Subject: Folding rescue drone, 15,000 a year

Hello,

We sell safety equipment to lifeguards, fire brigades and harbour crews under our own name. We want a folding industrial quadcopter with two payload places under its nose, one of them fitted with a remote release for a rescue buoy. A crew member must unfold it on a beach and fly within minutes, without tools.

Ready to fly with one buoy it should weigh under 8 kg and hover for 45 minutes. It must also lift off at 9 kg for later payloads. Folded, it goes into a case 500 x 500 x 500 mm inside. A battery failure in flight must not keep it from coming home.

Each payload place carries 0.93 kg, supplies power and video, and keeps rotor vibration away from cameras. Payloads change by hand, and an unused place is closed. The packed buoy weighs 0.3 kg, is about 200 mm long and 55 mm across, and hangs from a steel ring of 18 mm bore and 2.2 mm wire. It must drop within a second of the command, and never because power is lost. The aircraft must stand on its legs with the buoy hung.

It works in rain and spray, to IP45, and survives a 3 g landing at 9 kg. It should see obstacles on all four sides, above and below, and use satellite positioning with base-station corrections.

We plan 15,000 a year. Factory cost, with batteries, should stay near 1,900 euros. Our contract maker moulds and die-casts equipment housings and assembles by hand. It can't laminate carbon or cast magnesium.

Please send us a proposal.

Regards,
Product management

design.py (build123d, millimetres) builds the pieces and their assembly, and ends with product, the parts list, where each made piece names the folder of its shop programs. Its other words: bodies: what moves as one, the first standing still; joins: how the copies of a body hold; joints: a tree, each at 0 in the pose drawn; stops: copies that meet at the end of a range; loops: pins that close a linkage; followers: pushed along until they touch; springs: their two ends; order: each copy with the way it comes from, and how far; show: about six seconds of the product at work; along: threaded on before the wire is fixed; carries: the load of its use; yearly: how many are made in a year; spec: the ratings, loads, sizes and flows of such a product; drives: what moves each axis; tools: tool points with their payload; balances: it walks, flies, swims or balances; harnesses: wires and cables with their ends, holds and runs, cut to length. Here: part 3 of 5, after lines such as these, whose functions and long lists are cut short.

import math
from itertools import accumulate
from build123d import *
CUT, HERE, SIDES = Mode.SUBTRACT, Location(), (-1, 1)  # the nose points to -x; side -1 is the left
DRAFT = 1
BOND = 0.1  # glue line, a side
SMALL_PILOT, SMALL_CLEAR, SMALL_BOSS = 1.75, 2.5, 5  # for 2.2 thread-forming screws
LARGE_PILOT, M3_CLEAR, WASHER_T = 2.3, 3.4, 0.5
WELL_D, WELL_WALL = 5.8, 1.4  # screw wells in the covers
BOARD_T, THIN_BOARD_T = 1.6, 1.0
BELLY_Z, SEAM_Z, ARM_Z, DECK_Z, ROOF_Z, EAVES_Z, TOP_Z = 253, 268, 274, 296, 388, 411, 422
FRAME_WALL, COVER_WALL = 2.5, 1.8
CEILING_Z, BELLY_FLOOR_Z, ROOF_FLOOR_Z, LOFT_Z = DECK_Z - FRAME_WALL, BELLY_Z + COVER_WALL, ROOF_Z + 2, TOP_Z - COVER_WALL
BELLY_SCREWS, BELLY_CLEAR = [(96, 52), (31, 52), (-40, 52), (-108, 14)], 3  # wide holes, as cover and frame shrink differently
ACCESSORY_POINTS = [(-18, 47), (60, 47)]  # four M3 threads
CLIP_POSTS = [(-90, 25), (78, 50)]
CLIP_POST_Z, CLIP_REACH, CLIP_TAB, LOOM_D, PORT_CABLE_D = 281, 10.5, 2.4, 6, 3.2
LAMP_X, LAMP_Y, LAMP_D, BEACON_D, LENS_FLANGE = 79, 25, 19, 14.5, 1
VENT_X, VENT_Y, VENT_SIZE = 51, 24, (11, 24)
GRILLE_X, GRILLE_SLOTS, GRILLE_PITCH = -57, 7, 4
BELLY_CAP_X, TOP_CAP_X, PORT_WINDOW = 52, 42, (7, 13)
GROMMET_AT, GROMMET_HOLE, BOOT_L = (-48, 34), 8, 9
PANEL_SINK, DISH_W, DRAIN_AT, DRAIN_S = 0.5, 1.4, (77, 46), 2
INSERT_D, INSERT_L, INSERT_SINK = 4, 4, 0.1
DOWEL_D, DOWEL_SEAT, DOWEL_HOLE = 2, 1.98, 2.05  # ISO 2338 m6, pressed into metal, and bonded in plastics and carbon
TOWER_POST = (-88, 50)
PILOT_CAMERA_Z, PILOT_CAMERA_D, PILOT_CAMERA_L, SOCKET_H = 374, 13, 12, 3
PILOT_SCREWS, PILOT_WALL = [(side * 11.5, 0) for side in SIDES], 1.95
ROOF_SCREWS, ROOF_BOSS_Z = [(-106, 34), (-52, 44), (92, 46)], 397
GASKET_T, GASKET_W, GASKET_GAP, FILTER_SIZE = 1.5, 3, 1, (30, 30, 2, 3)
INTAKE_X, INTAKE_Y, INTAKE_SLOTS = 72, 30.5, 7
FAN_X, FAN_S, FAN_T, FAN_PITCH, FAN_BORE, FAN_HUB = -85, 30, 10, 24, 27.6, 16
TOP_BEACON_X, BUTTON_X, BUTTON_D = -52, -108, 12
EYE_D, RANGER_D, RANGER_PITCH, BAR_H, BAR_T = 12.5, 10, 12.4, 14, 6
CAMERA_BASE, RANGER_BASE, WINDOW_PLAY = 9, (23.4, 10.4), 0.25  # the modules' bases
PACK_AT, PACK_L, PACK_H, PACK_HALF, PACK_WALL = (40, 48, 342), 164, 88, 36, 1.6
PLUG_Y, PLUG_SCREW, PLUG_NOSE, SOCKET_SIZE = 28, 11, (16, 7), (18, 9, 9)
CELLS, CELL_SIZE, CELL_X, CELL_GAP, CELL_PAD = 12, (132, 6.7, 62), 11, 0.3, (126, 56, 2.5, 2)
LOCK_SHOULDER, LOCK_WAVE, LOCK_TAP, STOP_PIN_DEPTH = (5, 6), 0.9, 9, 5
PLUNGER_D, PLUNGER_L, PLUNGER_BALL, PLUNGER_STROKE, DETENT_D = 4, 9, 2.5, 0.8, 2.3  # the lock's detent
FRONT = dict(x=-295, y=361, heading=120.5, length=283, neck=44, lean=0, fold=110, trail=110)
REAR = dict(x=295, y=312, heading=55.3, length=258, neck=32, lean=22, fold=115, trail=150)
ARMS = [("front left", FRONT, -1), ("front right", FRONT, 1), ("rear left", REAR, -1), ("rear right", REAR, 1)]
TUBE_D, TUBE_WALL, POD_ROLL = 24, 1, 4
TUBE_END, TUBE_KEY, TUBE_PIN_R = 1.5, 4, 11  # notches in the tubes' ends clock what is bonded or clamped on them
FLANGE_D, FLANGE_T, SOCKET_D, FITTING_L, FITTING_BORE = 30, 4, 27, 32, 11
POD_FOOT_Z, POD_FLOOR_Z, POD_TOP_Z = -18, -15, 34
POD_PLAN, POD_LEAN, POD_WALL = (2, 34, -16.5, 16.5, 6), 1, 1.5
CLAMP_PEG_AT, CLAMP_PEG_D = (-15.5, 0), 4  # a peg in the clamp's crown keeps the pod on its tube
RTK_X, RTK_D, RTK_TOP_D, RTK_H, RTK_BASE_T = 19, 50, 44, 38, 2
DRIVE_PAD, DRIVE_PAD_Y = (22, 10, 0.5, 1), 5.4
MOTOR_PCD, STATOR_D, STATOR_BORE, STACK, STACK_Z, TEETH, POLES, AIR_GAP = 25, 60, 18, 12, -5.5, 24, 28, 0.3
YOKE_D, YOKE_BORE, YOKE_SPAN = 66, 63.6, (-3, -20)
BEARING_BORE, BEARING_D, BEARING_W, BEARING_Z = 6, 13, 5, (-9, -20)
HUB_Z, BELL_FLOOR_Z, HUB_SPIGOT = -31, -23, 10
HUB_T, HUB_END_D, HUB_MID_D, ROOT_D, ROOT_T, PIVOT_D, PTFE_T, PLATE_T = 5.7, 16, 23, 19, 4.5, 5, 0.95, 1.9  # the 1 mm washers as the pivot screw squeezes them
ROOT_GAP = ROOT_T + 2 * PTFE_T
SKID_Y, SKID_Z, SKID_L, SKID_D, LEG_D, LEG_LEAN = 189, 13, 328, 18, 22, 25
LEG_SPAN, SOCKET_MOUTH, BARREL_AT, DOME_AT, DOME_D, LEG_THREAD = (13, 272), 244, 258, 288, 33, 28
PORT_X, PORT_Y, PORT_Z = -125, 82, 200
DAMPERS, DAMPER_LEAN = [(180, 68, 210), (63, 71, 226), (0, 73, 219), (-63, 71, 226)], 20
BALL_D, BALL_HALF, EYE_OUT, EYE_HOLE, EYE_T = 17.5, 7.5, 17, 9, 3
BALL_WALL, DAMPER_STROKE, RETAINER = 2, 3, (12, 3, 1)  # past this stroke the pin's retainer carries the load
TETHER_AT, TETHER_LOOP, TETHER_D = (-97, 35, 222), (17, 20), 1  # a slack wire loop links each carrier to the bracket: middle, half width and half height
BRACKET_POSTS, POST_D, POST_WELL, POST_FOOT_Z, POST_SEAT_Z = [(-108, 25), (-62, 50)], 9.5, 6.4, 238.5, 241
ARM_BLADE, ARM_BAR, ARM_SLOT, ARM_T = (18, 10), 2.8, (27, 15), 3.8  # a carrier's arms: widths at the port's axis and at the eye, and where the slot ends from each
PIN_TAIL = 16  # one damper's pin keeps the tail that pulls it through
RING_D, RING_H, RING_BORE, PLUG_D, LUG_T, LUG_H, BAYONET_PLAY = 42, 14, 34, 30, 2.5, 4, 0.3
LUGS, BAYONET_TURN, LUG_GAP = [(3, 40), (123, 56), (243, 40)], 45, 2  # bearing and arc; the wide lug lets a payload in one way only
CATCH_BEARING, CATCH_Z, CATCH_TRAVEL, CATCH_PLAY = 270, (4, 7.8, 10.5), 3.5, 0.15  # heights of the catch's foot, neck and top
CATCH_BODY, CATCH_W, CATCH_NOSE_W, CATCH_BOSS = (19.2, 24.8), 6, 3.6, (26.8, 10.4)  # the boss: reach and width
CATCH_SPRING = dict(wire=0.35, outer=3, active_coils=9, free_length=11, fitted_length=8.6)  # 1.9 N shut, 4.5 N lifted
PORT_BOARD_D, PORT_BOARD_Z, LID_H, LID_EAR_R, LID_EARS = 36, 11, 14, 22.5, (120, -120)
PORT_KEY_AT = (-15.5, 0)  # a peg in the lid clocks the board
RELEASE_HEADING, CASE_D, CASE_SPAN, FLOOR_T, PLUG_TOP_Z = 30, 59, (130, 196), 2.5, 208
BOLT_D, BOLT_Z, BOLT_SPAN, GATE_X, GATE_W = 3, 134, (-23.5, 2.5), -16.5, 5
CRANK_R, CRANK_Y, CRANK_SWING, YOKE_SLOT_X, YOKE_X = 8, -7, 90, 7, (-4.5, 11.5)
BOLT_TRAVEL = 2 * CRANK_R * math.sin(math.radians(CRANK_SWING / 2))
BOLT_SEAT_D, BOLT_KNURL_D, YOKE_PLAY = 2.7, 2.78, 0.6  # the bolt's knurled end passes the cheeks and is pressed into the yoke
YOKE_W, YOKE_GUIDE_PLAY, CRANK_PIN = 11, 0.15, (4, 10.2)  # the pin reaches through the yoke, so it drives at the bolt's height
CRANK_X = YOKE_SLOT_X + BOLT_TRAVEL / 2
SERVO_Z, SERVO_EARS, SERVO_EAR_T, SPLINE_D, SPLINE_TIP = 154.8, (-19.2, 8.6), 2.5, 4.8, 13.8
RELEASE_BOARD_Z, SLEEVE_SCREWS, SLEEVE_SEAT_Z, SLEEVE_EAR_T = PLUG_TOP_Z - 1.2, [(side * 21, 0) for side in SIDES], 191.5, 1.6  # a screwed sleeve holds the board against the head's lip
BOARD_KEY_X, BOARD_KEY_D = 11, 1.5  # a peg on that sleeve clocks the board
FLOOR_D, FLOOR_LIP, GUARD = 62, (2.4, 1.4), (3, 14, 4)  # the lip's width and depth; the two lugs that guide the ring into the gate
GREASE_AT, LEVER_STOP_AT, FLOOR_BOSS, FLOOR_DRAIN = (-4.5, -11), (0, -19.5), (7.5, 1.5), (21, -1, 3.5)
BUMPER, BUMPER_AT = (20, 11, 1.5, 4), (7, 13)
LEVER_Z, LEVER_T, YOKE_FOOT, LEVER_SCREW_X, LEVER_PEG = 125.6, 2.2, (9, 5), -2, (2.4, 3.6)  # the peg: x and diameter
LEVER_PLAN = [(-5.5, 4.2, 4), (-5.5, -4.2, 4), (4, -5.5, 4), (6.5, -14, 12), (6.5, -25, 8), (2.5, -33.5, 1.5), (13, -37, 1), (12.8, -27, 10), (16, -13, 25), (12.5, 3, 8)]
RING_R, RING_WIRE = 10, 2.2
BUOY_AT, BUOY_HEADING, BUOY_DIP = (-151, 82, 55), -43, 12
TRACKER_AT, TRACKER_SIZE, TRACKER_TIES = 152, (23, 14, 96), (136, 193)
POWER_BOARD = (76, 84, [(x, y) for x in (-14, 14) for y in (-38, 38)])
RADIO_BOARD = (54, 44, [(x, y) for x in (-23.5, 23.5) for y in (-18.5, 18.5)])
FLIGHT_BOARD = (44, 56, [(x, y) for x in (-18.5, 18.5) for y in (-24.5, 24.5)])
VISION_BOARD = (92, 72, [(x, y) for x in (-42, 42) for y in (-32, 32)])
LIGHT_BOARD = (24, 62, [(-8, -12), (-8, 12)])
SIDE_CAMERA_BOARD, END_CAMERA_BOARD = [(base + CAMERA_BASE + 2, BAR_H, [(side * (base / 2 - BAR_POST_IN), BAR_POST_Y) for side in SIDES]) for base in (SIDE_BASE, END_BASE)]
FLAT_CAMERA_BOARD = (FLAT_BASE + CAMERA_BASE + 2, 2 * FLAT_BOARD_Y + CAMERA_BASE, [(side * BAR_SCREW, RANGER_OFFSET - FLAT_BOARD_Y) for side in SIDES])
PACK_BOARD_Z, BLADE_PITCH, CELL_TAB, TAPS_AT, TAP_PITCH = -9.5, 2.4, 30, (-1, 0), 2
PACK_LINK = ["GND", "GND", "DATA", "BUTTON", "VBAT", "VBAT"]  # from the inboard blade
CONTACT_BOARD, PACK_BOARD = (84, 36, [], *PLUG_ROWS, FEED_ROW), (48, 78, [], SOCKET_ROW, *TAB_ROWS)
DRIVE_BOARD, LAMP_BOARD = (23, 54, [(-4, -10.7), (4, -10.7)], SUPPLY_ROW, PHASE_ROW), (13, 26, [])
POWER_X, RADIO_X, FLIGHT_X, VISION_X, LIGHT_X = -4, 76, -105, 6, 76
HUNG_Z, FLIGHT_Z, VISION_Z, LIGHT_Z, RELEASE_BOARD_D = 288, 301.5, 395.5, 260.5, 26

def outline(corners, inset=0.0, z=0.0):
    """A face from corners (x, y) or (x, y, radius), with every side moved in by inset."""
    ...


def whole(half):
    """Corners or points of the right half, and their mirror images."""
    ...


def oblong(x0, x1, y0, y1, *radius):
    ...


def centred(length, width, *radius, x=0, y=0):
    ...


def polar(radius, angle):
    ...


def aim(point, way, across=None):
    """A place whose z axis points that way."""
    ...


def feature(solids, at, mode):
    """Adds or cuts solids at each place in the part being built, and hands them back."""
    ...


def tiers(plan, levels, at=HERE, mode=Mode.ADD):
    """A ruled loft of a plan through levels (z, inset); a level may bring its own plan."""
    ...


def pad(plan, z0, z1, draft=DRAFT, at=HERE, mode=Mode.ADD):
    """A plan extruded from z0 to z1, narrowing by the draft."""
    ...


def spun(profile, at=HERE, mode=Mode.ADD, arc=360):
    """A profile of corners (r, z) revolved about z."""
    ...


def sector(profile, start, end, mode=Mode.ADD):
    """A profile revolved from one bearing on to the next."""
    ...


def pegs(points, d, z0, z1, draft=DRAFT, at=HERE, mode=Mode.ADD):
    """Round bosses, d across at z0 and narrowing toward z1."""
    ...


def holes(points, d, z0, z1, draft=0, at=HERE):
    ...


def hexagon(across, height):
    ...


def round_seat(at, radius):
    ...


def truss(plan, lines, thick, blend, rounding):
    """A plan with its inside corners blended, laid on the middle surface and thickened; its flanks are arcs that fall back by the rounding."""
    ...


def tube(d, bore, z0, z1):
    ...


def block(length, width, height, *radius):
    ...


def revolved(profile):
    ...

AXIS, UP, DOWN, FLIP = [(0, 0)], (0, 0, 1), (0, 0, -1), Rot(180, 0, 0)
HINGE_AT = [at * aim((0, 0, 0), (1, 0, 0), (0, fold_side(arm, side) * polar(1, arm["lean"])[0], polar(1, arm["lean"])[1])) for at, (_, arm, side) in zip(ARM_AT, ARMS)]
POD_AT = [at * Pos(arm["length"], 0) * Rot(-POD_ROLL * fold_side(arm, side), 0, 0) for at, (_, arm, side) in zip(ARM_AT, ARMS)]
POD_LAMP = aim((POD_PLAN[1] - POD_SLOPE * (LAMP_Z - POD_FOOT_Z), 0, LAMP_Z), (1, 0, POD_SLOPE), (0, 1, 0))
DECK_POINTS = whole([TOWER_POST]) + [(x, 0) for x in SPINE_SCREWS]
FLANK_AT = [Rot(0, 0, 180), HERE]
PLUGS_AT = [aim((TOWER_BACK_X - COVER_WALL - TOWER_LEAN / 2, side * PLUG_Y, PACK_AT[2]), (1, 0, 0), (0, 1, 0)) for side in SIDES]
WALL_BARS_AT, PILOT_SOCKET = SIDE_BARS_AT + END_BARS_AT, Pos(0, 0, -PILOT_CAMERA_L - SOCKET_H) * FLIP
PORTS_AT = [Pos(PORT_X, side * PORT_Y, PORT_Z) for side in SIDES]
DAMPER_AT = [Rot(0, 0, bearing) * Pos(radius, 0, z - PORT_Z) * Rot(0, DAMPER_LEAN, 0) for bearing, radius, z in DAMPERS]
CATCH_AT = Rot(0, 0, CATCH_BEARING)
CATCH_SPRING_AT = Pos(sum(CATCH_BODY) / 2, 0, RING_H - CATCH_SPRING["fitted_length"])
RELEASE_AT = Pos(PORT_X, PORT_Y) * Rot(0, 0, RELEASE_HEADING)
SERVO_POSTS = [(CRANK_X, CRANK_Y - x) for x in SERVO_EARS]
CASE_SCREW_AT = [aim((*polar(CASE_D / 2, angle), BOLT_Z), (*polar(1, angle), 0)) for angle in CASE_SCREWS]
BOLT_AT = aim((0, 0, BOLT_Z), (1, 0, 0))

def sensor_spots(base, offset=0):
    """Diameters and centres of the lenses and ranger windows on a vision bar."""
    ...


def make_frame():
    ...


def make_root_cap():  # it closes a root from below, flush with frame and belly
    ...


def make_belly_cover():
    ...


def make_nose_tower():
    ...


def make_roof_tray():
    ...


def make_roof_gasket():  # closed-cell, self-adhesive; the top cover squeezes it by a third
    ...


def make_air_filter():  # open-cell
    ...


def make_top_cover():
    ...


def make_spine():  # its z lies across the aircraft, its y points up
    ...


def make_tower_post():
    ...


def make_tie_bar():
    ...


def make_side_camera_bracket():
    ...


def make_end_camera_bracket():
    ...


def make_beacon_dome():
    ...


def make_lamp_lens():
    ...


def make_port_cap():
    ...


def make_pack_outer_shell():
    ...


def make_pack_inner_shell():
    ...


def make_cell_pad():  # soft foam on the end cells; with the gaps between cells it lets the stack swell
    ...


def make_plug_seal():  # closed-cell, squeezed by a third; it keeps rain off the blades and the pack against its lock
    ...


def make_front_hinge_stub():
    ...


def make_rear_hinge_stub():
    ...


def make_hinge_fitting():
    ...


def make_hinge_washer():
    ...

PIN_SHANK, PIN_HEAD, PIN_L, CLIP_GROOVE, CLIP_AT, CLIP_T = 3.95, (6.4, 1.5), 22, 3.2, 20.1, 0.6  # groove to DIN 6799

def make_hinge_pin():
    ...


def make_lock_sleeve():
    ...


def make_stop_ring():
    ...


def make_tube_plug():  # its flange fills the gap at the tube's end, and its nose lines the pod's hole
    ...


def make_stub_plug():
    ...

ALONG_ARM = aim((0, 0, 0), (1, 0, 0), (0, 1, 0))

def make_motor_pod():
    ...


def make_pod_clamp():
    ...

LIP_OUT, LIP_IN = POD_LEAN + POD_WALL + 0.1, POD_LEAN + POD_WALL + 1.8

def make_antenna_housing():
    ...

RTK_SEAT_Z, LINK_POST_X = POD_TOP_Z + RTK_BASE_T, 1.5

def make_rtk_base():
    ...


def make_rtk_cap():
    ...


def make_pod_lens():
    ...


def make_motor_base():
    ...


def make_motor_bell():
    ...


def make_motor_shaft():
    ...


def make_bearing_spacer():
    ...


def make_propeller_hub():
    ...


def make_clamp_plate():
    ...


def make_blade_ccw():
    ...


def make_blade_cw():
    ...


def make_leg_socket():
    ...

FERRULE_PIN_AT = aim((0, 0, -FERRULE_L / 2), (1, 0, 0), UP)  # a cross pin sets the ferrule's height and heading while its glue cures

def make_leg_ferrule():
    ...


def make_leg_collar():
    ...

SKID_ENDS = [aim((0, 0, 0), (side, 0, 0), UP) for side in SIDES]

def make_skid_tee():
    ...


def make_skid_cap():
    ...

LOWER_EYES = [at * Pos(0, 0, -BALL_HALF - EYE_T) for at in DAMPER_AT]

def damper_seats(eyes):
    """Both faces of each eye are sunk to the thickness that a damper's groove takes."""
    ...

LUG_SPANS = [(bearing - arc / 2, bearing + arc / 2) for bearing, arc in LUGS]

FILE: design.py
LID_POINTS = [polar(LID_EAR_R, angle) for angle in LID_EARS]
LATCH_BOSS = oblong(RING_BORE / 2 + 0.5, CATCH_BOSS[0], -CATCH_BOSS[1] / 2, CATCH_BOSS[1] / 2, 1.5)
RING_PARTING, ARM_ROOT_Z = 10, 10.5
GATE_LAND = Pos(0.3, 0, 0) * Pos((LOWER_EYES[0] * Pos(EYE_OUT / 2, 0, EYE_T / 2)).position)


def catch_plans():
    """The catch's nose, body and neck, each with the height of its underside."""
    (x0, x1), half = CATCH_BODY, CATCH_NOSE_W / 2
    return [(oblong(PLUG_D / 2 + BAYONET_PLAY + 0.1, x0 + 1, -half, half), CATCH_Z[0]), (oblong(x0, x1, -CATCH_W / 2, CATCH_W / 2, 0.6), CATCH_Z[0]),
            (oblong(x1 - 1, CATCH_BOSS[0] + 1, -half, half), CATCH_Z[1])]


def make_port_catch():  # an entering lug lifts it; it drops behind the seated lug, square flank on square flank, until a thumb pushes its button up
    foot, neck, top = CATCH_Z
    with BuildPart() as catch:
        for (plan, z), end in zip(catch_plans(), (foot + 3, top, top)):
            pad(plan, z, end, 0.6)
        pad(oblong(CATCH_BOSS[0] + 0.4, CATCH_BOSS[0] + 4.4, -4.5, 4.5, 1.5), neck, top)
        holes(AXIS, CATCH_SPRING["outer"] + 0.3, 0, RING_H, -0.6, CATCH_SPRING_AT)
    return catch.part


def make_catch_spring():
    return tube(CATCH_SPRING["outer"], CATCH_SPRING["outer"] - 2 * CATCH_SPRING["wire"], 0, CATCH_SPRING["fitted_length"])


def carrier_lines():
    """Each arm runs straight from the ring, and bends into its eye."""
    middles = [at * Pos(0, 0, EYE_T / 2) for at in LOWER_EYES]
    struts = [((*polar(RING_D / 2, bearing), ARM_ROOT_Z), tuple((at * Pos(-EYE_OUT / 2, 0)).position)) for at, (bearing, _, _) in zip(middles, DAMPERS)]
    return struts, [round_seat(Pos(0, 0, ARM_ROOT_Z), RING_D / 2 + 2), *[round_seat(at, EYE_OUT / 2) for at in middles]]


def carrier_plan():
    with BuildSketch(mode=Mode.PRIVATE) as plan:
        Circle(RING_D / 2 - 1)
        for (bearing, _, _), ((x, y, _), _, radius) in zip(DAMPERS, carrier_lines()[1][1:]):
            reach = math.hypot(x, y)
            half = lambda r: (ARM_BLADE[0] + (ARM_BLADE[1] - ARM_BLADE[0]) * r / reach) / 2
            with Locations(Rot(0, 0, bearing)):
                add(outline(whole([(reach, half(reach)), (0, half(0))])))
                add(outline(whole([(r, half(r) - ARM_BAR) for r in (reach - ARM_SLOT[1], ARM_SLOT[0])])), mode=CUT)
            with Locations((x, y)):
                Circle(radius)
    return plan.sketch

def carrier_casting():
    r, bore = RING_D / 2, RING_BORE / 2
    web = truss(carrier_plan(), carrier_lines(), ARM_T, 2.4, 0.7)
    with BuildPart() as carrier:
        add(web)
        damper_seats(LOWER_EYES)
        spun([(0, 0), (r - 0.3, 0), (r, RING_PARTING), (r - 0.15, RING_H), (0, RING_H)], Rot(0, 0, 90))
        spun([(0, RING_H - 7.5), (2.85, RING_H - 7.5, 1), (3, RING_PARTING), (2.85, RING_H), (0, RING_H)], [Pos(*point) for point in LID_POINTS])
        tiers(LATCH_BOSS, [(0, 0.3), (RING_PARTING, 0), (RING_H, 0.15)], CATCH_AT)
        tiers(centred(2, 3.4), [(-1.3, 0.05), (0, 0), (1.3, 0.05)], GATE_LAND)  # a flat for the gate
        spun([(0, 0), (bore, 0), (bore + 0.3, PORT_BOARD_Z), (PORT_BOARD_D / 2 + 0.2, PORT_BOARD_Z), (PORT_BOARD_D / 2 + 0.3, RING_H), (0, RING_H)], mode=CUT)
        tip = PLUG_D / 2 + BAYONET_PLAY
        for (_, before), (start, _) in zip(LUG_SPANS[-1:] + LUG_SPANS, LUG_SPANS):  # bayonet ledges, each with a wall that ends the turn both ways
            entry = before + BAYONET_TURN + LUG_GAP
            sector([(tip, 0), (bore + 1, 0), (bore + 1, LUG_T), (tip + 0.1, LUG_T)], entry, start + BAYONET_TURN - LUG_GAP)
            sector([(tip + 0.1, LUG_T), (bore + 1, LUG_T), (bore + 1, LUG_T + 2.8), (tip + 0.2, LUG_T + 2.8)], entry, start)
        for plan, z in catch_plans():
            tiers(plan, [(z, -CATCH_PLAY), (RING_H, -CATCH_PLAY - 0.1)], CATCH_AT, CUT)
    return carrier.part


def make_port_carrier():
    casting = carrier_casting()
    with BuildPart() as carrier:
        add(casting)
        holes(AXIS, EYE_HOLE, -1, EYE_T + 1, at=LOWER_EYES)
        holes(LID_POINTS, 2, RING_H, RING_H - 5)
    return carrier.part


LID_NOTCH = [(-2.9, -2), (2.9, -2), (2.3, 7.3, 2.2), (-2.3, 7.3, 2.2)]


def make_port_lid():
    r = PORT_BOARD_D / 2
    with BuildPart() as lid:
        spun([(r - 1.2, -2), (r, -2), (r, 0), (r + 2.6, 0), (r + 2.6, 2), (r + 1, 2), (r + 0.6, LID_H, 2.5), (0, LID_H), (0, LID_H - 2), (r - 1.5, LID_H - 2, 1)])
        pad(oblong(r + 0.5, LID_EAR_R + 2.8, -2.8, 2.8, 2.6), 0, 2, 0, [Rot(0, 0, angle) for angle in LID_EARS])
        pad(oblong(r + 0.5, CATCH_BOSS[0] - 0.2, 0.2 - CATCH_BOSS[1] / 2, CATCH_BOSS[1] / 2 - 0.2, 1.3), 0, 2, 0, CATCH_AT)  # shuts in the catch and its spring
        pad(centred(3, 1.8, 0.6, x=PORT_KEY_AT[0] - 0.5), -2, LID_H - 1, -0.6)
        pegs([PORT_KEY_AT], BOARD_KEY_D - 0.1, -2, -1.9 - THIN_BOARD_T)
        holes(LID_POINTS, 2.4, 0, 2)
        pad(LID_NOTCH, r - 3, r + 3, 0, ALONG_ARM, CUT)  # the cable's way out
    return lid.part


def bayonet_lugs(z):
    top = z + LUG_T + LUG_H
    for span in LUG_SPANS:
        sector([(PLUG_D / 2 - 1, z + LUG_T), (RING_BORE / 2 - 0.2, z + LUG_T), (RING_BORE / 2 - 0.3, top), (PLUG_D / 2 - 1, top)], *span)


def make_dust_cap():
    r = PLUG_D / 2
    with BuildPart() as cap:
        spun([(0, -5), (r - 0.15, -5, 1.5), (r, LUG_T), (r - 0.15, PORT_BOARD_Z - BAYONET_PLAY), (r - 1.7, PORT_BOARD_Z - BAYONET_PLAY), (r - 2, -3.2, 1), (0, -3.2)])
        bayonet_lugs(0)
    return cap.part


SKIRT_R, FLOOR_BOSS_Z, FLOOR_FLAT = CASE_D / 2 - TUBE_WALL - BOND / 2, CASE_SPAN[0] - FLOOR_T - FLOOR_BOSS[1], FLOOR_D / 2 - 0.2


def lug_core(start, end, z, mode, inside=0.0):
    """A tapered blade of the die, from under the head up to that height."""
    def section(height):
        more = (PORT_Z + LUG_T - height) * math.tan(math.radians(3))
        inner, outer, first, last = PLUG_D / 2 + 0.3 - more - inside, RING_BORE / 2 + 0.3 + more, start - 1 - 4 * more, end + 1 + 4 * more
        arcs = [Edge.make_three_point_arc(*[(*polar(r, angle), height) for angle in (first, (start + end) / 2, last)]) for r in (inner, outer)]
        return Wire([*arcs, *[Edge.make_line(arcs[0] @ share, arcs[1] @ share) for share in (0, 1)]])

    return feature([Solid.make_loft([section(CASE_SPAN[1]), section(z)], ruled=True)], HERE, mode)


def make_release_head():
    r, top = PLUG_D / 2, CASE_SPAN[1]
    with BuildPart() as head:
        spun([(SKIRT_R - 1.6, top - 6), (SKIRT_R - 0.15, top - 6), (SKIRT_R, top), (CASE_D / 2, top), (CASE_D / 2 - 0.1, top + 2.2, 1), (20.6, top + 2.2), (20.4, PORT_Z - BAYONET_PLAY), (18.6, PORT_Z - BAYONET_PLAY), (18.4, top + 2.2),
              (r + 0.1, top + 2.2), (r - 0.15, PLUG_TOP_Z), (r - 3.5, PLUG_TOP_Z), (r - 3.4, RELEASE_BOARD_Z), (r - 1.9, RELEASE_BOARD_Z), (r - 1.6, top), (SKIRT_R - 1.9, top)])
        bayonet_lugs(PORT_Z)
        for start, end in LUG_SPANS:  # the die reaches the lugs through these
            lug_core(start, end, top + 3, CUT)
        pegs(SLEEVE_SCREWS, 5.4, top, SLEEVE_SEAT_Z, 3)
        holes(SLEEVE_SCREWS, 2, SLEEVE_SEAT_Z, SLEEVE_SEAT_Z + 4)
    return head.part


def make_board_retainer():
    r, top, foot = RELEASE_BOARD_D / 2, RELEASE_BOARD_Z - THIN_BOARD_T, SLEEVE_SEAT_Z - SLEEVE_EAR_T
    with BuildPart() as retainer:
        pad(centred(2 * SLEEVE_SCREWS[1][0] + 6, 8, 3), foot, SLEEVE_SEAT_Z)
        pegs(AXIS, 2 * r + 0.3, foot, top, 0.6)
        holes(AXIS, 2 * r - 2.6, top, foot, -0.6)
        holes(SLEEVE_SCREWS, SMALL_CLEAR, foot, SLEEVE_SEAT_Z)
        pad(centred(2.6, 2, 0.6, x=BOARD_KEY_X + 0.2), top, foot, 0.6)
        pegs([(BOARD_KEY_X, 0)], BOARD_KEY_D - 0.1, top, RELEASE_BOARD_Z - 0.1)
    return retainer.part


def release_floor_casting():
    z, under, r, (lip, drop) = CASE_SPAN[0], CASE_SPAN[0] - FLOOR_T, FLOOR_D / 2, FLOOR_LIP
    with BuildPart() as floor:
        spun([(0, under), (r - lip - 0.6, under, 0.6), (r - lip, under - drop, 0.6), (r - 0.15, under - drop, 1), (r, z), (SKIRT_R, z), (SKIRT_R - 0.15, z + 8), (SKIRT_R - 2.4, z + 8),
              (SKIRT_R - 2.7, z), (0, z)])
        for side in SIDES:
            tiers(None, [(under - share * GUARD[2], inset, centred(GUARD[0], GUARD[1] * length, 1.3)) for share, inset, length in ((0, 0, 1), (0.7, 0.15, 0.8), (1, 0.3, 0.55))],
                  Pos(GATE_X + side * (GATE_W + GUARD[0] + 1) / 2, 0))
        pegs([GREASE_AT, LEVER_STOP_AT], FLOOR_BOSS[0], under, under - FLOOR_BOSS[1], 10)
        pad(oblong(-SKIRT_R + 1.5, GATE_X - GATE_W / 2, -3.5, 3.5, 1), z, z + 7.5, 1.5)  # the cheeks that carry the bolt
        pad(oblong(GATE_X + GATE_W / 2, YOKE_X[0] - YOKE_PLAY, -3.5, 3.5, 1), z, z + 7.5, 1.5)
        pad(oblong(YOKE_X[1] + BOLT_TRAVEL + YOKE_PLAY, SKIRT_R - 1.5, -2, 2, 0.8), z, z + 4, 1.5)  # the yoke's back stop
        for side in SIDES:  # its guides
            pad(oblong(YOKE_X[0], YOKE_X[1] + BOLT_TRAVEL, side * (YOKE_W / 2 + YOKE_GUIDE_PLAY), side * (YOKE_W / 2 + 2.2), 0.8), z, z + 5)
        pegs(SERVO_POSTS, 5.3, z, SERVO_Z - SERVO_EAR_T)
        pad(centred(GATE_W, 2 * RING_R + 5, 2, x=GATE_X), z, under, -3, mode=CUT)
        pad(centred(YOKE_FOOT[0] + BOLT_TRAVEL + 0.8, YOKE_FOOT[1] + 0.8, 2, x=BOLT_TRAVEL / 2), z, under, -3, mode=CUT)  # the yoke's foot runs here
        holes([FLOOR_DRAIN[:2]], FLOOR_DRAIN[2], z, under, -10)
        pad(oblong(-8, 8, FLOOR_FLAT, r + 1), z, under - drop, -2, mode=CUT)  # a flat for the gate
    return floor.part


def make_release_floor():
    casting = release_floor_casting()
    with BuildPart() as floor:
        add(casting)
        holes(AXIS, BOLT_D + 0.1, -CASE_D / 2, YOKE_X[0], at=BOLT_AT)
        holes(SERVO_POSTS, 2, SERVO_Z - SERVO_EAR_T, SERVO_Z - SERVO_EAR_T - 5)
        holes(AXIS, 2, 0, -4.5, at=CASE_SCREW_AT)
        holes([GREASE_AT, LEVER_STOP_AT], 3, FLOOR_BOSS_Z, CASE_SPAN[0])
    return floor.part


def make_release_yoke():
    with BuildPart() as yoke:
        pad(oblong(*YOKE_X, -YOKE_W / 2, YOKE_W / 2, 1), CASE_SPAN[0] + 0.2, BOLT_Z + 2.7, 0.6)
        pad(centred(CRANK_PIN[0] + 0.1, CRANK_PIN[0] + 3.2, 1.5, x=YOKE_SLOT_X, y=-0.15), CASE_SPAN[0], BOLT_Z + 4, -0.5, mode=CUT)
        spun([(0, YOKE_X[0]), (BOLT_SEAT_D / 2, YOKE_X[0]), (BOLT_SEAT_D / 2, BOLT_SPAN[1]), (0, BOLT_SPAN[1] + 0.85)], BOLT_AT, CUT)
        pad(centred(YOKE_FOOT[0] - 0.2, YOKE_FOOT[1], 1.8), CASE_SPAN[0] + 0.2, LEVER_Z)
        pegs([(LEVER_PEG[0], 0)], LEVER_PEG[1], LEVER_Z, LEVER_Z - LEVER_T)
        holes([(LEVER_SCREW_X, 0)], SMALL_PILOT, LEVER_Z, LEVER_Z + 5.4)
    return yoke.part


def make_release_lever():  # screwed under the yoke: a thumb draws the bolt with it, to hang a load in
    under = LEVER_Z - LEVER_T
    with BuildPart() as lever:
        tiers(LEVER_PLAN, [(LEVER_Z, 0), (under + 0.5, 0.1), (under, 0.5)])
        pad(centred(5, 1.8, 0.7, x=9.4, y=-26.5), under, under - 1.2, 10)
        holes([(LEVER_SCREW_X, 0)], SMALL_CLEAR, LEVER_Z, under, -2)
        holes([(LEVER_PEG[0], 0)], LEVER_PEG[1] + 0.1, LEVER_Z, under, -2)
    return lever.part


def make_release_bumper():  # a swinging load strikes this, not the floor
    return block(*BUMPER)


BOLT_PROFILE = [(0, BOLT_SPAN[0]), (BOLT_D / 2 - 0.5, BOLT_SPAN[0]), (BOLT_D / 2, BOLT_SPAN[0] + 0.8), (BOLT_D / 2, YOKE_X[0] - 0.3), (BOLT_KNURL_D / 2, YOKE_X[0]),
                (BOLT_KNURL_D / 2, BOLT_SPAN[1] - 0.4), (BOLT_KNURL_D / 2 - 0.3, BOLT_SPAN[1]), (0, BOLT_SPAN[1])]


def make_release_bolt():
    return revolved(BOLT_PROFILE)


def make_release_crank():
    with BuildPart() as crank:
        pad(oblong(-2, CRANK_R + 2.6, -2.6, 2.6, 2.4), -2, 0.4)
        pegs(AXIS, 8, -2, 2.6)
        pegs([(CRANK_R, 0)], CRANK_PIN[0], -2, -CRANK_PIN[1], 0.55)
        holes(AXIS, SPLINE_D - 0.1, 0, 3)  # the servo's 21-tooth spline cuts its own seat
        holes(AXIS, 2.2, -2, 0)
    return crank.part


IMU_SIZE, IMU_PAD_T = (20, 20, 10), 3


def make_imu_pad():
    with BuildPart() as foam:
        pad(centred(*IMU_SIZE[:2], 2), 0, IMU_PAD_T, 0)
    return foam.part


def make_drive_pad():  # ceramic-filled to conduct heat
    return block(*DRIVE_PAD)


def bare_board(board, thickness=BOARD_T):
    with BuildPart() as part:
        with BuildSketch():
            RectangleRounded(board[0], board[1], 1.5)
            if board[2]:
                with Locations(*board[2]):
                    Circle(SMALL_CLEAR / 2, mode=CUT)
            for middle, count, pitch, drill, turn in board[3:]:
                with Locations(Location(middle, turn)), GridLocations(pitch, 0, count, 1):
                    Circle(drill / 2, mode=CUT)
        extrude(amount=thickness)
    return part.part


def make_power_board():
    return bare_board(POWER_BOARD)


def make_radio_board():
    return bare_board(RADIO_BOARD)


def make_flight_board():
    return bare_board(FLIGHT_BOARD)


def make_vision_board():
    return bare_board(VISION_BOARD)


def make_light_board():
    return bare_board(LIGHT_BOARD)


def make_side_camera_board():
    return bare_board(SIDE_CAMERA_BOARD)


def make_end_camera_board():
    return bare_board(END_CAMERA_BOARD)


def make_flat_camera_board():
    return bare_board(FLAT_CAMERA_BOARD)


def make_contact_board():
    return bare_board(CONTACT_BOARD)


def make_pack_board():
    return bare_board(PACK_BOARD)


def make_drive_board():
    return bare_board(DRIVE_BOARD)


def make_lamp_board():
    return bare_board(LAMP_BOARD, THIN_BOARD_T)


def make_port_board():
    with BuildPart() as board:
        pegs(AXIS, PORT_BOARD_D, 0, THIN_BOARD_T, 0)
        holes([PORT_KEY_AT], BOARD_KEY_D, 0, THIN_BOARD_T)
    return board.part


def make_release_board():
    return tube(RELEASE_BOARD_D, 0, 0, THIN_BOARD_T)


# Bought parts
def socket_screw(d, length, head, height, key, crown):
    with BuildPart() as screw:
        spun([(0, -length), (d * 0.38, -length), (d / 2, d * 0.12 - length), (d / 2, 0), (head / 2, 0), (head / 2, height, crown), (0, height)])
        with BuildSketch(Plane.XY.offset(height)):
            RegularPolygon(key / 2, 6, major_radius=False)
        extrude(amount=-height * 0.55, mode=CUT)
    return screw.part


def cap_screw(d, length):  # ISO 4762
    head, key = {2: (3.8, 1.5), 3: (5.5, 2.5)}[d]
    return socket_screw(d, length, head, d, key, d / 10)


def button_screw(d, length):  # ISO 7380
    head, height, key = {2.5: (4.7, 1.4, 1.5), 3: (5.7, 1.65, 2)}[d]
    return socket_screw(d, length, head, height, key, height - 0.2)


def tapping_screw(d, length):
    head, height = {2.2: (4.2, 1.8), 2.9: (5.5, 2.4), 3.5: (6.6, 2.9)}[d]
    with BuildPart() as screw:
        spun([(0, -length), (d / 10, -length), (d / 2, d * 0.8 - length), (d / 2, 0), (head / 2, 0), (head / 2, height, height / 2), (0, height)])
        pad(centred(d, d / 5), height / 2, height, 0, [HERE, Rot(0, 0, 90)], CUT)
    return screw.part


def lock_nut(d):  # ISO 10511
    across, body, height = {3: (5.5, 2.4, 4), 4: (7, 3.2, 5)}[d]
    with BuildPart() as nut:
        hexagon(across, body)
        pegs(AXIS, across - 0.3, body, height, 14)
        holes(AXIS, d, 0, height)
    return nut.part


def shoulder_screw(d, length, thread_l, head, height):  # M4; its origin is at the shoulder's end
    with BuildPart() as screw:
        add(Pos(0, 0, length) * socket_screw(4, length + thread_l, head, height, 2.5, 0.5))
        pegs(AXIS, d, 0, length, 0)
    return screw.part


def make_lock_screw():
    return shoulder_screw(*LOCK_SHOULDER, 8, 9, 4)


PIVOT_THREAD_L = 5.5


def make_pivot_screw():  # its ground shoulder lies in hub and plate, and takes the blade's pull in double shear
    return shoulder_screw(PIVOT_D - 0.03, HUB_T + ROOT_GAP + PLATE_T, PIVOT_THREAD_L, 8, 2.5)


def dowel(length):  # ISO 2338
    r = DOWEL_D / 2
    return revolved([(0, 0), (r - 0.2, 0), (r, 0.2), (r, length - 0.2), (r - 0.2, length), (0, length)])


def notched_arm_tube(arm):  # the pod's end has a notch and a hole for a left arm, and the same for a right arm
    pods = [hinge.inverse() * pod for hinge, pod, (_, kind, _) in zip(HINGE_AT, POD_AT, ARMS) if kind is arm]
    with BuildPart() as part:
        spun(oblong(TUBE_D / 2 - TUBE_WALL, TUBE_D / 2, FLANGE_T, arm["length"] + TUBE_END))
        pad(centred(4, DOWEL_HOLE, x=-TUBE_PIN_R), FLANGE_T, FLANGE_T + 5, 0, mode=CUT)
        pad(centred(2 * TUBE_KEY, TUBE_KEY + 0.05, x=TUBE_END), 0, -TUBE_D, 0, pods, CUT)
        holes([CLAMP_PEG_AT], CLAMP_PEG_D + 0.2, 0, TUBE_D, at=pods)
    return part.part


def make_leg_tube():
    with BuildPart() as part:
        spun(oblong(LEG_D / 2 - TUBE_WALL, LEG_D / 2, *LEG_SPAN))
        pad(centred(2 * LEG_D, TUBE_KEY + 0.05), LEG_SPAN[0], LEG_SPAN[0] + TUBE_KEY, 0, mode=CUT)
        holes(AXIS, DOWEL_HOLE, -LEG_D, LEG_D, at=Pos(0, 0, SOCKET_MOUTH) * FERRULE_PIN_AT)
    return part.part


def make_skid_tube():
    with BuildPart() as part:
        spun(oblong(SKID_D / 2 - TUBE_WALL, SKID_D / 2, 3 - SKID_L / 2, SKID_L / 2 - 3), SKID_ENDS[1])
        holes(AXIS, DOWEL_HOLE, 0, SKID_D)
    return part.part


def make_wave_washer():  # DIN 137 B, M5
    wave = (LOCK_WAVE - 0.5) / 2
    rims = [Edge.make_spline([(*polar(r, angle), wave + polar(wave, 3 * angle)[0]) for angle in range(0, 360, 10)], periodic=True) for r in (2.65, 5.5)]
    with BuildPart() as washer:
        extrude(Face.make_surface_from_curves(*rims), 0.5, dir=UP)
    return washer.part


def make_pin_clip():  # DIN 6799 3.2
    with BuildPart() as clip:
        spun(oblong(CLIP_GROOVE / 2, 3.5, 0, CLIP_T))
        pad(oblong(-4, 0, -1.35, 1.35), 0, CLIP_T, 0, mode=CUT)
    return clip.part


def make_stator():
    with BuildPart() as stator:
        with BuildSketch(Plane.XY.offset(STACK_Z)):
            Circle(STATOR_D / 2)
            Circle(STATOR_D / 2 - 1.2, mode=CUT)
            with PolarLocations(STATOR_D / 2, TEETH, 180 / TEETH):
                Rectangle(4, 1.6, mode=CUT)
            with PolarLocations(24.5, TEETH):
                Rectangle(9.6, 2.4)
            Circle(20.5)
            Circle(STATOR_BORE / 2, mode=CUT)
            with PolarLocations(14, 8, 22.5):
                Circle(3.2, mode=CUT)
        extrude(amount=-STACK)
        pad(centred(4.9, STACK + 4.4, 2, y=STACK_Z - STACK / 2), 21, 28.4, -4, [Rot(0, 0, 360 / TEETH * k) * ALONG_ARM for k in range(TEETH)])  # coils
    return stator.part


def make_magnet_ring():
    with BuildPart() as ring:
        spun(oblong(YOKE_BORE / 2, YOKE_D / 2, *YOKE_SPAN))
        spun(oblong(STATOR_D / 2 + AIR_GAP, YOKE_BORE / 2 + 0.2, STACK_Z, STACK_Z - STACK), [Rot(0, 0, 360 / POLES * (k + 0.5)) for k in range(POLES)], arc=10)
    return ring.part


def camera_socket(at):  # JST SH, 4-way
    pad(centred(6.4, 4.2), -SOCKET_H, 0, 0, at)
    pad(centred(5.2, 3), -2.6, 0, 0, at, CUT)


def make_camera_module():
    r = EYE_D / 2
    with BuildPart() as camera:
        pad(centred(CAMERA_BASE, CAMERA_BASE, 0.5), -BAR_T, -BAR_T / 2, 0)
        spun([(0, -BAR_T / 2), (r, -BAR_T / 2), (r, 2.6), (r - 1, 2.6), (3.2, 1), (2, 2, 2), (0, 2)])
    return camera.part


def make_ranger_module():
    with BuildPart() as ranger:
        pad(centred(*RANGER_BASE, 2), -BAR_T, -0.5, 0)
        pegs(sensor_spots(0)[1][1], RANGER_D, -0.5, 2.1, 0)
    return ranger.part


def make_pilot_camera():
    r = PILOT_CAMERA_D / 2
    with BuildPart() as camera:
        pad(centred(19, 19, 2), -PILOT_CAMERA_L, 0, 0)
        pad(centred(2 * PILOT_SCREWS[1][0] + 5, 5, 2), -4, 0, 0)
        holes(PILOT_SCREWS, 2, 0, -4)
        camera_socket(PILOT_SOCKET)
        spun([(0, 0), (r, 0), (r, 4), (r - 1.5, 4), (r - 3, 5.4, 4), (0, 5.4)])
    return camera.part


def make_fan_frame():
    with BuildPart() as frame:
        pad(centred(FAN_S, FAN_S, 2.5), 0, FAN_T, 0)
        holes(AXIS, FAN_BORE, 0, FAN_T)
        pegs(AXIS, FAN_HUB, 0, 1.8, 0)
        pad(oblong(0, FAN_S / 2 - 0.5, -1.7, 1.7), 0, 1.8, 0, [Rot(0, 0, 120 * k) for k in range(3)])
        holes(centred(FAN_PITCH, FAN_PITCH), 3.2, 0, FAN_T)
    return frame.part


def make_fan_rotor():
    with BuildPart() as rotor:
        pegs(AXIS, FAN_HUB, 2.2, FAN_T - 0.5, 0)
        pad(oblong(7, 12.8, -4, 4), -0.3, 0.3, 0, [Rot(0, 0, 360 / 7 * k) * Pos(0, 0, 5.8) * Rot(42, 0, 0) for k in range(7)])
    return rotor.part


def make_vent_mesh():
    with BuildPart() as mesh:
        with BuildSketch():
            RectangleRounded(VENT_SIZE[0] + 4, VENT_SIZE[1] + 4, 3)
            with GridLocations(2.2, 2.2, 4, 10):
                Rectangle(1.5, 1.5, mode=CUT)
        extrude(amount=0.4)
    return mesh.part


def make_cell_stack():
    length, thick, width = CELL_SIZE
    with BuildPart() as stack:
        Box(length - 4, CELLS * thick - 1, width - 4)
        pad(centred(thick - CELL_GAP, width, 2), -length / 2, length / 2, 0, [Pos(0, (k - (CELLS - 1) / 2) * thick) * ALONG_ARM for k in range(CELLS)])
    return stack.part


BLADES_AT = [Pos(BLADE_PITCH * (k - (len(PACK_LINK) - 1) / 2), 0) for k in range(len(PACK_LINK))]


def make_pack_plug():
    with BuildPart() as plug:
        pad(centred(2 * PLUG_SCREW + 6, 9, 1), -5, 0, 0)
        pad(centred(*PLUG_NOSE, 1), 0, 6, 0)
        tiers(centred(0.8, 5), [(6, 0), (12, 0), (13, 0.3)], BLADES_AT)
        holes([(side * PLUG_SCREW, 0) for side in SIDES], 2.5, 0, -5)
    return plug.part


def make_pack_socket():  # its sprung forks follow a blade by 0.4 each way, twice the rails' play; they are not drawn
    with BuildPart() as socket:
        pad(centred(*SOCKET_SIZE[:2], 1), 0, SOCKET_SIZE[2], 0)
        pad(centred(1.6, 6.2), 0, 7.5, 0, BLADES_AT, CUT)
    return socket.part


CONTACT_H, CONTACT_PITCH = PORT_Z + PORT_BOARD_Z - RELEASE_BOARD_Z, 1.2
PORT_CONTACTS = ["+17V"] * 4 + [None, None, None, "PORT", "PORT", "VIDEO-", "VIDEO+", None] + ["GND"] * 4  # as the bayonet turns, each land sweeps only contacts of its own net


def make_contact_strip():
    with BuildPart() as strip:
        pad(centred(5, 21, 0.5), 0, 1 - CONTACT_H, 0)
        pad(centred(1, 0.6), 0, -CONTACT_H, 0, [Pos(0, CONTACT_PITCH * (k - (len(PORT_CONTACTS) - 1) / 2)) for k in range(len(PORT_CONTACTS))])
    return strip.part


def make_release_case():
    with BuildPart() as case:
        spun(oblong(CASE_D / 2 - TUBE_WALL, CASE_D / 2, *CASE_SPAN))
        holes(AXIS, 2.2, 1, -2, at=CASE_SCREW_AT)
    return case.part


def make_servo_case():
    with BuildPart() as case:
        pad(oblong(-16.7, 6.1, -6.1, 6.1, 0.6), -15.9, 6.8, 0)
        pad(oblong(-21.45, 10.85, -6.1, 6.1, 1), 0, SERVO_EAR_T, 0)
        pegs(AXIS, 11.6, 6.8, 10.8, 0)
        pegs([(-6.6, 0)], 5.6, 6.8, 10.8, 0)
        holes(AXIS, SPLINE_D + 0.4, 8.8, 10.8)
        holes([(x, 0) for x in SERVO_EARS], 2.1, 0, SERVO_EAR_T)
    return case.part


def make_tracker_tie():
    w, t, _ = TRACKER_SIZE
    loop = [(-w / 2, -LEG_D / 2 - t, 3), (w / 2, -LEG_D / 2 - t, 3), (LEG_D / 2, LEG_D / 2, 10.9), (-LEG_D / 2, LEG_D / 2, 10.9)]
    with BuildPart() as tie:
        extrude(outline(loop, -1) - outline(loop), 1.8, both=True)
        pad(centred(5, 5, 1, x=LEG_D / 2 + 3.2, y=-2), -2.8, 2.8, 0)
    return tie.part


DAMPER_END = BALL_HALF + EYE_T + 1.8
DAMPER_HALF = [(5.6, BALL_HALF), (EYE_HOLE / 2, BALL_HALF), (EYE_HOLE / 2, BALL_HALF + EYE_T), (6, BALL_HALF + EYE_T), (5.4, DAMPER_END), (2.5, DAMPER_END)]


def damper_ball(wall, axis, mode):
    rim, half = 5.6 - 0.7 * wall, BALL_HALF - 0.8 * wall
    with BuildPart(mode=Mode.PRIVATE) as ball:
        with BuildSketch(Plane.XZ):
            with BuildLine():
                ThreePointArc((rim, -half), (BALL_D / 2 - wall, 0), (rim, half))
                Polyline((rim, half), (axis, half), (axis, -half), (rim, -half))
            make_face()
        revolve(axis=Axis.Z)
    return feature(ball.solids(), HERE, mode)


def make_damper():  # a hollow ball, soft enough to ring below the rotors' speed
    with BuildPart() as damper:
        spun(whole(DAMPER_HALF))
        damper_ball(0, 3, Mode.ADD)
        damper_ball(BALL_WALL, 0, CUT)
    return damper.part


RETAINER_Z = 2 * DAMPER_END + DAMPER_STROKE


def damper_pin(tail):
    tip, end = RETAINER[1] / 2, RETAINER_Z + 6 + tail
    return revolved([(0, -1.5), (6.9, -1.5, 0.6), (7, 0), (2.7, 0), (2.7, 3), (2.2, 5), (1.95, RETAINER_Z), (tip + 0.02, RETAINER_Z), (tip + 0.02, RETAINER_Z + 2),
                     (tip - 0.1 - tail / 100, end, 0.8), (0, end)])


def make_damper_pin():
    return damper_pin(0)


def make_tailed_pin():
    return damper_pin(PIN_TAIL)


def make_pin_retainer():  # its teeth bite into the pin; they are not drawn
    r, bore, height = RETAINER[0] / 2, RETAINER[1] / 2, RETAINER[2]
    return revolved([(bore, 0), (r, 0), (r, 0.4), (3, 0.4), (bore, height)])


def make_tether():
    r, reach = TETHER_LOOP
    with BuildPart() as tether:
        for side in SIDES:
            centre = Vector(0, 0, side * (reach - r))
            with BuildSketch(Plane(centre)), Locations((r, 0)):
                Circle(TETHER_D / 2)
            revolve(axis=Axis(centre, (0, -side, 0)), revolution_arc=180)
        pegs([(-r, 0)], TETHER_D, r - reach, reach - r, 0)
        pegs([(r, 0)], 2.6, r - reach, reach - r, 0)  # its crimp sleeve
    return tether.part


POUCH_ROWS = [(-77, 42, 14), (-64, 47, 28), (-38, 51, 41), (0, 54, 50), (35, 55, 54), (62, 51, 49)]  # x, width, height
INFLATOR_AT = aim((POUCH_ROWS[-1][0], 2, 12), (1, 0, 0), (0, 1, 0))


def make_buoy_pouch():
    with BuildPart() as pouch:
        loft([Plane.YZ * outline(centred(width, height, 0.42 * height), z=x) for x, width, height in POUCH_ROWS])
    return pouch.part


def make_buoy_ring():
    with BuildPart() as ring:
        Torus(RING_R, RING_WIRE / 2)
    return ring.part


CORD_D, CORD_DROP = 3.5, 38.5


def make_buoy_cord():
    bight = (RING_WIRE + CORD_D) / 2 + 0.3
    with BuildPart() as cord:
        Torus(bight, CORD_D / 2, rotation=(90, 0, 0))
        with Locations((0, 0, -8)):
            Sphere(5)  # the knot
        pegs(AXIS, CORD_D, 0, 26, 0, aim((0, 0, -9), (-1, -0.3, 0.9)))  # its tail
        pegs([(-2, 0), (2, 0)], CORD_D, -9, -CORD_DROP, 0)
    return cord.part


INFLATOR_D, INFLATOR_L = 21, 56


def make_buoy_inflator():
    _, width, height = POUCH_ROWS[-1]
    with BuildPart() as inflator:
        pegs(AXIS, INFLATOR_D, 0, INFLATOR_L, 0)
        pad(centred(width, height, 0.42 * height, x=-INFLATOR_AT.position.Y, y=-INFLATOR_AT.position.Z), 0, 3, 20)
        pad(centred(12, 9, 2, x=-10, y=-16), 0, 14, 0, mode=CUT)
    return inflator.part


def make_buoy_knob():  # its lanyard is short enough to clear the ground
    return revolved([(0, 0), (0.8, 0), (0.8, -4), (3, -4), (10.5, -22, 7), (3, -27), (0, -27)])


def make_pack_gauge():
    with BuildPart() as gauge:
        pad(centred(46, 14, 3), 0, 0.6, 0)
        pegs([(-14, 0)], 8, 0.6, 1.4, 20)
        pegs([(6 * k - 1, 0) for k in range(4)], 3, 0.6, 1, 20)
    return gauge.part


def make_grommet():
    r, bore = GROMMET_HOLE / 2, PORT_CABLE_D / 2
    return revolved([(bore, -BOOT_L), (r - 1.2, -BOOT_L, 0.5), (r - 0.6, -1.5, 0.5), (r + 2, -1.5, 0.8), (r + 2, 0), (r, 0), (r, COVER_WALL), (r + 1.5, COVER_WALL),
                     (r + 1.5, COVER_WALL + 1.5, 0.8), (bore, COVER_WALL + 1.5)])


CLIP_LOOP = aim((0, -CLIP_REACH, -(LOOM_D + CLIP_TAB) / 2), (1, 0, 0))

def make_cable_clip():
    with BuildPart() as clip:
        pad(oblong(-5, 5, -CLIP_REACH + 0.5, 5, 1), -CLIP_TAB, 0, 0)
        pegs(AXIS, LOOM_D + CLIP_TAB, -5, 5, 0, CLIP_LOOP)
        holes(AXIS, LOOM_D, -5, 5, at=CLIP_LOOP)
        holes(AXIS, 4.4, -CLIP_TAB, 0)
    return clip.part


def make_plunger_body():
    r = PLUNGER_D / 2
    with BuildPart() as body:
        spun([(0, -PLUNGER_L), (r - 0.32, -PLUNGER_L), (r, 0.32 - PLUNGER_L), (r, -0.32), (r - 0.32, 0), (1.23, 0), (1.23, -0.15), (1.3, -0.15), (1.3, -5.55), (0, -5.55)])
        pad(centred(PLUNGER_D + 1, 0.6), 0.7 - PLUNGER_L, -PLUNGER_L, 0, mode=CUT)
    return body.part


def make_plunger_ball():
    with BuildPart() as ball:
        with Locations((0, 0, PLUNGER_STROKE - PLUNGER_BALL / 2)):
            Sphere(PLUNGER_BALL / 2)
    return ball.part


LINK_ANTENNA, RTK_ANTENNA, GROUND_PLANE = (9, 22, 1), (30, 10), (40, 1)


def make_rtk_antenna():
    (d, height), (plane, thick) = RTK_ANTENNA, GROUND_PLANE
    return revolved([(0, 0), (plane / 2, 0), (plane / 2, thick), (d / 2, thick), (d / 2, height), (0, height)])


def make_beacon_led():
    return revolved([(0, -1.6), (8, -1.6), (8, 0), (2.5, 0), (2.5, 4, 2.4), (0, 4)])


def make_power_button():
    r = BUTTON_D / 2 + BOND
    return revolved([(0, -8), (r, -8), (r, -4.5), (r + 0.5, -COVER_WALL), (r, -COVER_WALL), (r, 0), (r + 1, 0), (r + 1, 1.2, 0.8), (4.5, 1.2), (4.5, 2, 0.6), (0, 2)])


def places(points, z, turn=HERE, at=(HERE,)):
    return [place * Pos(x, y, z) * turn for place in at for x, y in points]


PLATE_Z = HUB_Z - HUB_T - ROOT_GAP - PLATE_T
ANTICLOCKWISE = (1, 2)  # front right and rear left
POWER_AT, RADIO_AT, LIGHT_AT = Pos(POWER_X, 0, HUNG_Z) * FLIP, Pos(RADIO_X, 0, HUNG_Z) * FLIP, Pos(LIGHT_X, 0, LIGHT_Z + BOARD_T) * FLIP
FLIGHT_AT, VISION_AT = Pos(FLIGHT_X, 0, FLIGHT_Z), Pos(VISION_X, 0, VISION_Z)
IMU_X, PROCESSOR_X, PROCESSOR, RADIO_MODULE_X, RADIO_MODULE = -10, -8, (17, 17, 3), -8, (16, 16, 2.5)
CONTACT_AT = aim((PLUGS_AT[0].position.X - 5, 0, PACK_AT[2]), (-1, 0, 0), (0, -1, 0))
PACK_BOARD_AT = aim((SOCKET_SIZE[2] - PACK_L / 2, 0, PACK_BOARD_Z), (1, 0, 0), UP)
CELLS_AT = Pos(CELL_X, 0, PACK_WALL - PACK_HALF + CELL_SIZE[2] / 2)
CLIPS_AT = [Pos(x, side * y, CLIP_POST_Z) * flank for (x, y), end in zip(CLIP_POSTS, SIDES) for side, flank in zip(SIDES, FLANK_AT[::end])]
LAMP_BOARD_AT = POD_LAMP * Pos(0, 0, -1.5 - THIN_BOARD_T)
ANTENNA_AT = [at * aim((POD_PLAN[0] + LIP_IN + 0.8, 0, POD_TOP_Z + 35), (1, 0, -0.019), (0, 1, 0)) for at in POD_AT[:2]] + [
    at * Pos(LINK_POST_X, 0, RTK_SEAT_Z) * Rot(0, -DRAFT, 0) * ALONG_ARM * Pos(0, LINK_ANTENNA[1] / 2 + 0.2) for at in POD_AT[2:]]
RTK_ANTENNA_AT = [at * Pos(RTK_X, 0, RTK_SEAT_Z + RTK_H - 1.6 - RTK_ANTENNA[1]) for at in POD_AT[2:]]
CRANK_AT = RELEASE_AT * Pos(CRANK_X, CRANK_Y, SERVO_Z - SPLINE_TIP) * Rot(0, 0, 90 + CRANK_SWING / 2)
RING_AT = RELEASE_AT * Pos(GATE_X, 0, BOLT_Z + (BOLT_D + RING_WIRE) / 2 - RING_R)
POUCH_AT = Pos(BUOY_AT) * Rot(0, 0, BUOY_HEADING) * Rot(0, BUOY_DIP, 0)
CELL_PADS_AT = [CELLS_AT * aim((0, side * (CELLS * CELL_SIZE[1] - CELL_GAP) / 2, 0), (0, side, 0), (1, 0, 0)) for side in SIDES]
FILTERS_AT = places([(INTAKE_X, k * INTAKE_Y) for k in (-1, 0, 1)], ROOF_FLOOR_Z) + [Pos(GRILLE_X, 0, BELLY_FLOOR_Z)]
PINS_AT, TAILED = [port * at * Pos(0, 0, -DAMPER_END) for port in PORTS_AT for at in DAMPER_AT], 6  # the right port's rear pin
KNOB_AT = Pos(-97, 62, 27.1)

if __name__ == "__main__":
    small, large, m3x8, m3x12, m2x6, button = tapping_screw(2.2, 6.5), tapping_screw(2.9, 16), cap_screw(3, 8), cap_screw(3, 12), cap_screw(2, 6), button_screw(3, 8)
    m3x6, short_button, m3x16, m3x20, m2x4, m2x5 = cap_screw(3, 6), button_screw(3, 6), cap_screw(3, 16), cap_screw(3, 20), cap_screw(2, 4), cap_screw(2, 5)
    long_button, plug_screw, nut, pivot_screw, pivot_nut = button_screw(3, 14), button_screw(2.5, 6), lock_nut(3), make_pivot_screw(), lock_nut(4)
    dowel6, dowel8, dowel24, hinge_washer, drive_pad = dowel(6), dowel(8), dowel(24), make_hinge_washer(), make_drive_pad()
    front_stub, rear_stub, fitting, pin, clip = make_front_hinge_stub(), make_rear_hinge_stub(), make_hinge_fitting(), make_hinge_pin(), make_pin_clip()
    sleeve, stop_ring, pod, clamp, housing, pod_lens = make_lock_sleeve(), make_stop_ring(), make_motor_pod(), make_pod_clamp(), make_antenna_housing(), make_pod_lens()
    root_cap, front_tube, rear_tube = make_root_cap(), notched_arm_tube(FRONT), notched_arm_tube(REAR)
    rtk_base, rtk_cap, rtk_antenna, link_antenna = make_rtk_base(), make_rtk_cap(), make_rtk_antenna(), block(*LINK_ANTENNA)
    base, bell, shaft, stator, magnets, washer = make_motor_base(), make_motor_bell(), make_motor_shaft(), make_stator(), make_magnet_ring(), tube(7, 3.2, 0, WASHER_T)
    outer_ring, inner_ring, spacer, ptfe = tube(BEARING_D, 8.6, 0, BEARING_W), tube(8.2, BEARING_BORE, 0, BEARING_W), make_bearing_spacer(), tube(15, 5.3, 0, PTFE_T)
    hub, plate, blade_ccw, blade_cw = make_propeller_hub(), make_clamp_plate(), make_blade_ccw(), make_blade_cw()
    socket, tie_bar, ferrule, collar, tee, skid_cap = make_leg_socket(), make_tie_bar(), make_leg_ferrule(), make_leg_collar(), make_skid_tee(), make_skid_cap()
    leg, skid, tie = make_leg_tube(), make_skid_tube(), make_tracker_tie()
    outer_shell, inner_shell, cells, gauge = make_pack_outer_shell(), make_pack_inner_shell(), make_cell_stack(), make_pack_gauge()
    plug, pack_socket, post, insert = make_pack_plug(), make_pack_socket(), make_tower_post(), tube(INSERT_D, 3, -INSERT_L, 0)
    side_board, end_board, flat_board, mesh, air_filter = make_side_camera_board(), make_end_camera_board(), make_flat_camera_board(), make_vent_mesh(), make_air_filter()
    side_bracket, end_bracket, camera, ranger = make_side_camera_bracket(), make_end_camera_bracket(), make_camera_module(), make_ranger_module()
    dome, lamp_lens, port_cap, grommet, tube_plug, cable_clip = make_beacon_dome(), make_lamp_lens(), make_port_cap(), make_grommet(), make_tube_plug(), make_cable_clip()
    carrier, lid, damper, short_pin, strip, tether = make_port_carrier(), make_port_lid(), make_damper(), make_damper_pin(), make_contact_strip(), make_tether()
    catch, catch_spring, retainer, stub_plug, cell_pad, plug_seal = make_port_catch(), make_catch_spring(), make_pin_retainer(), make_stub_plug(), make_cell_pad(), make_plug_seal()
    drive_board, lamp_board, pack_board, port_board, clip_screw = make_drive_board(), make_lamp_board(), make_pack_board(), make_port_board(), tapping_screw(3.5, 9.5)
    assembly = Compound(children=[
        HERE * make_frame(),  # Frame-1
        HERE * make_belly_cover(),  # Belly cover-1
        HERE * make_nose_tower(),  # Nose tower-1
        HERE * make_roof_tray(),  # Roof tray-1
        Pos(0, 0, EAVES_Z - GASKET_GAP) * make_roof_gasket(),  # Roof gasket-1
        *[at * air_filter for at in FILTERS_AT],  # Air filter
        HERE * make_top_cover(),  # Top cover-1
        Pos(0, 0, PACK_AT[2]) * Rot(90, 0, 0) * make_spine(),  # Spine-1
        *[at * post for at in places(whole([TOWER_POST]), DECK_Z)],  # Tower post
        *[at * button for at in places(DECK_POINTS, CEILING_Z, FLIP)],  # Deck screw
        *[at * button for at in places(DECK_POINTS, ROOF_FLOOR_Z)],  # Roof screw
        *[at * small for at in places(whole(BELLY_SCREWS), HUNG_Z - WELL_WALL, FLIP)],  # Belly screw
        *[at * small for at in places(whole(ROOF_SCREWS), ROOF_BOSS_Z + WELL_WALL)],  # Top screw
        *[at * insert for at in places(whole(BRACKET_POSTS + ACCESSORY_POINTS), BELLY_Z + INSERT_SINK, FLIP)],  # Insert
        *[at * lamp_lens for at in places(whole([(LAMP_X, LAMP_Y)]), BELLY_FLOOR_Z, FLIP)],  # Lamp lens
        *[at * dome for at in (Pos(LAMP_X, 0, BELLY_FLOOR_Z) * FLIP, Pos(TOP_BEACON_X, 0, LOFT_Z))],  # Beacon dome
        Pos(TOP_BEACON_X, 0, LOFT_Z - LENS_FLANGE) * make_beacon_led(),  # Beacon LED-1
        Pos(BUTTON_X, 0, TOP_Z) * make_power_button(),  # Power button-1
        *[at * port_cap for at in (Pos(BELLY_CAP_X, 0, BELLY_Z + PANEL_SINK) * FLIP, Pos(TOP_CAP_X, 0, TOP_Z))],  # Port cap
        *[at * mesh for at in places(whole([(VENT_X, VENT_Y)]), BELLY_FLOOR_Z)],  # Vent mesh
        *[at * grommet for at in places(whole([GROMMET_AT]), BELLY_Z)],  # Grommet
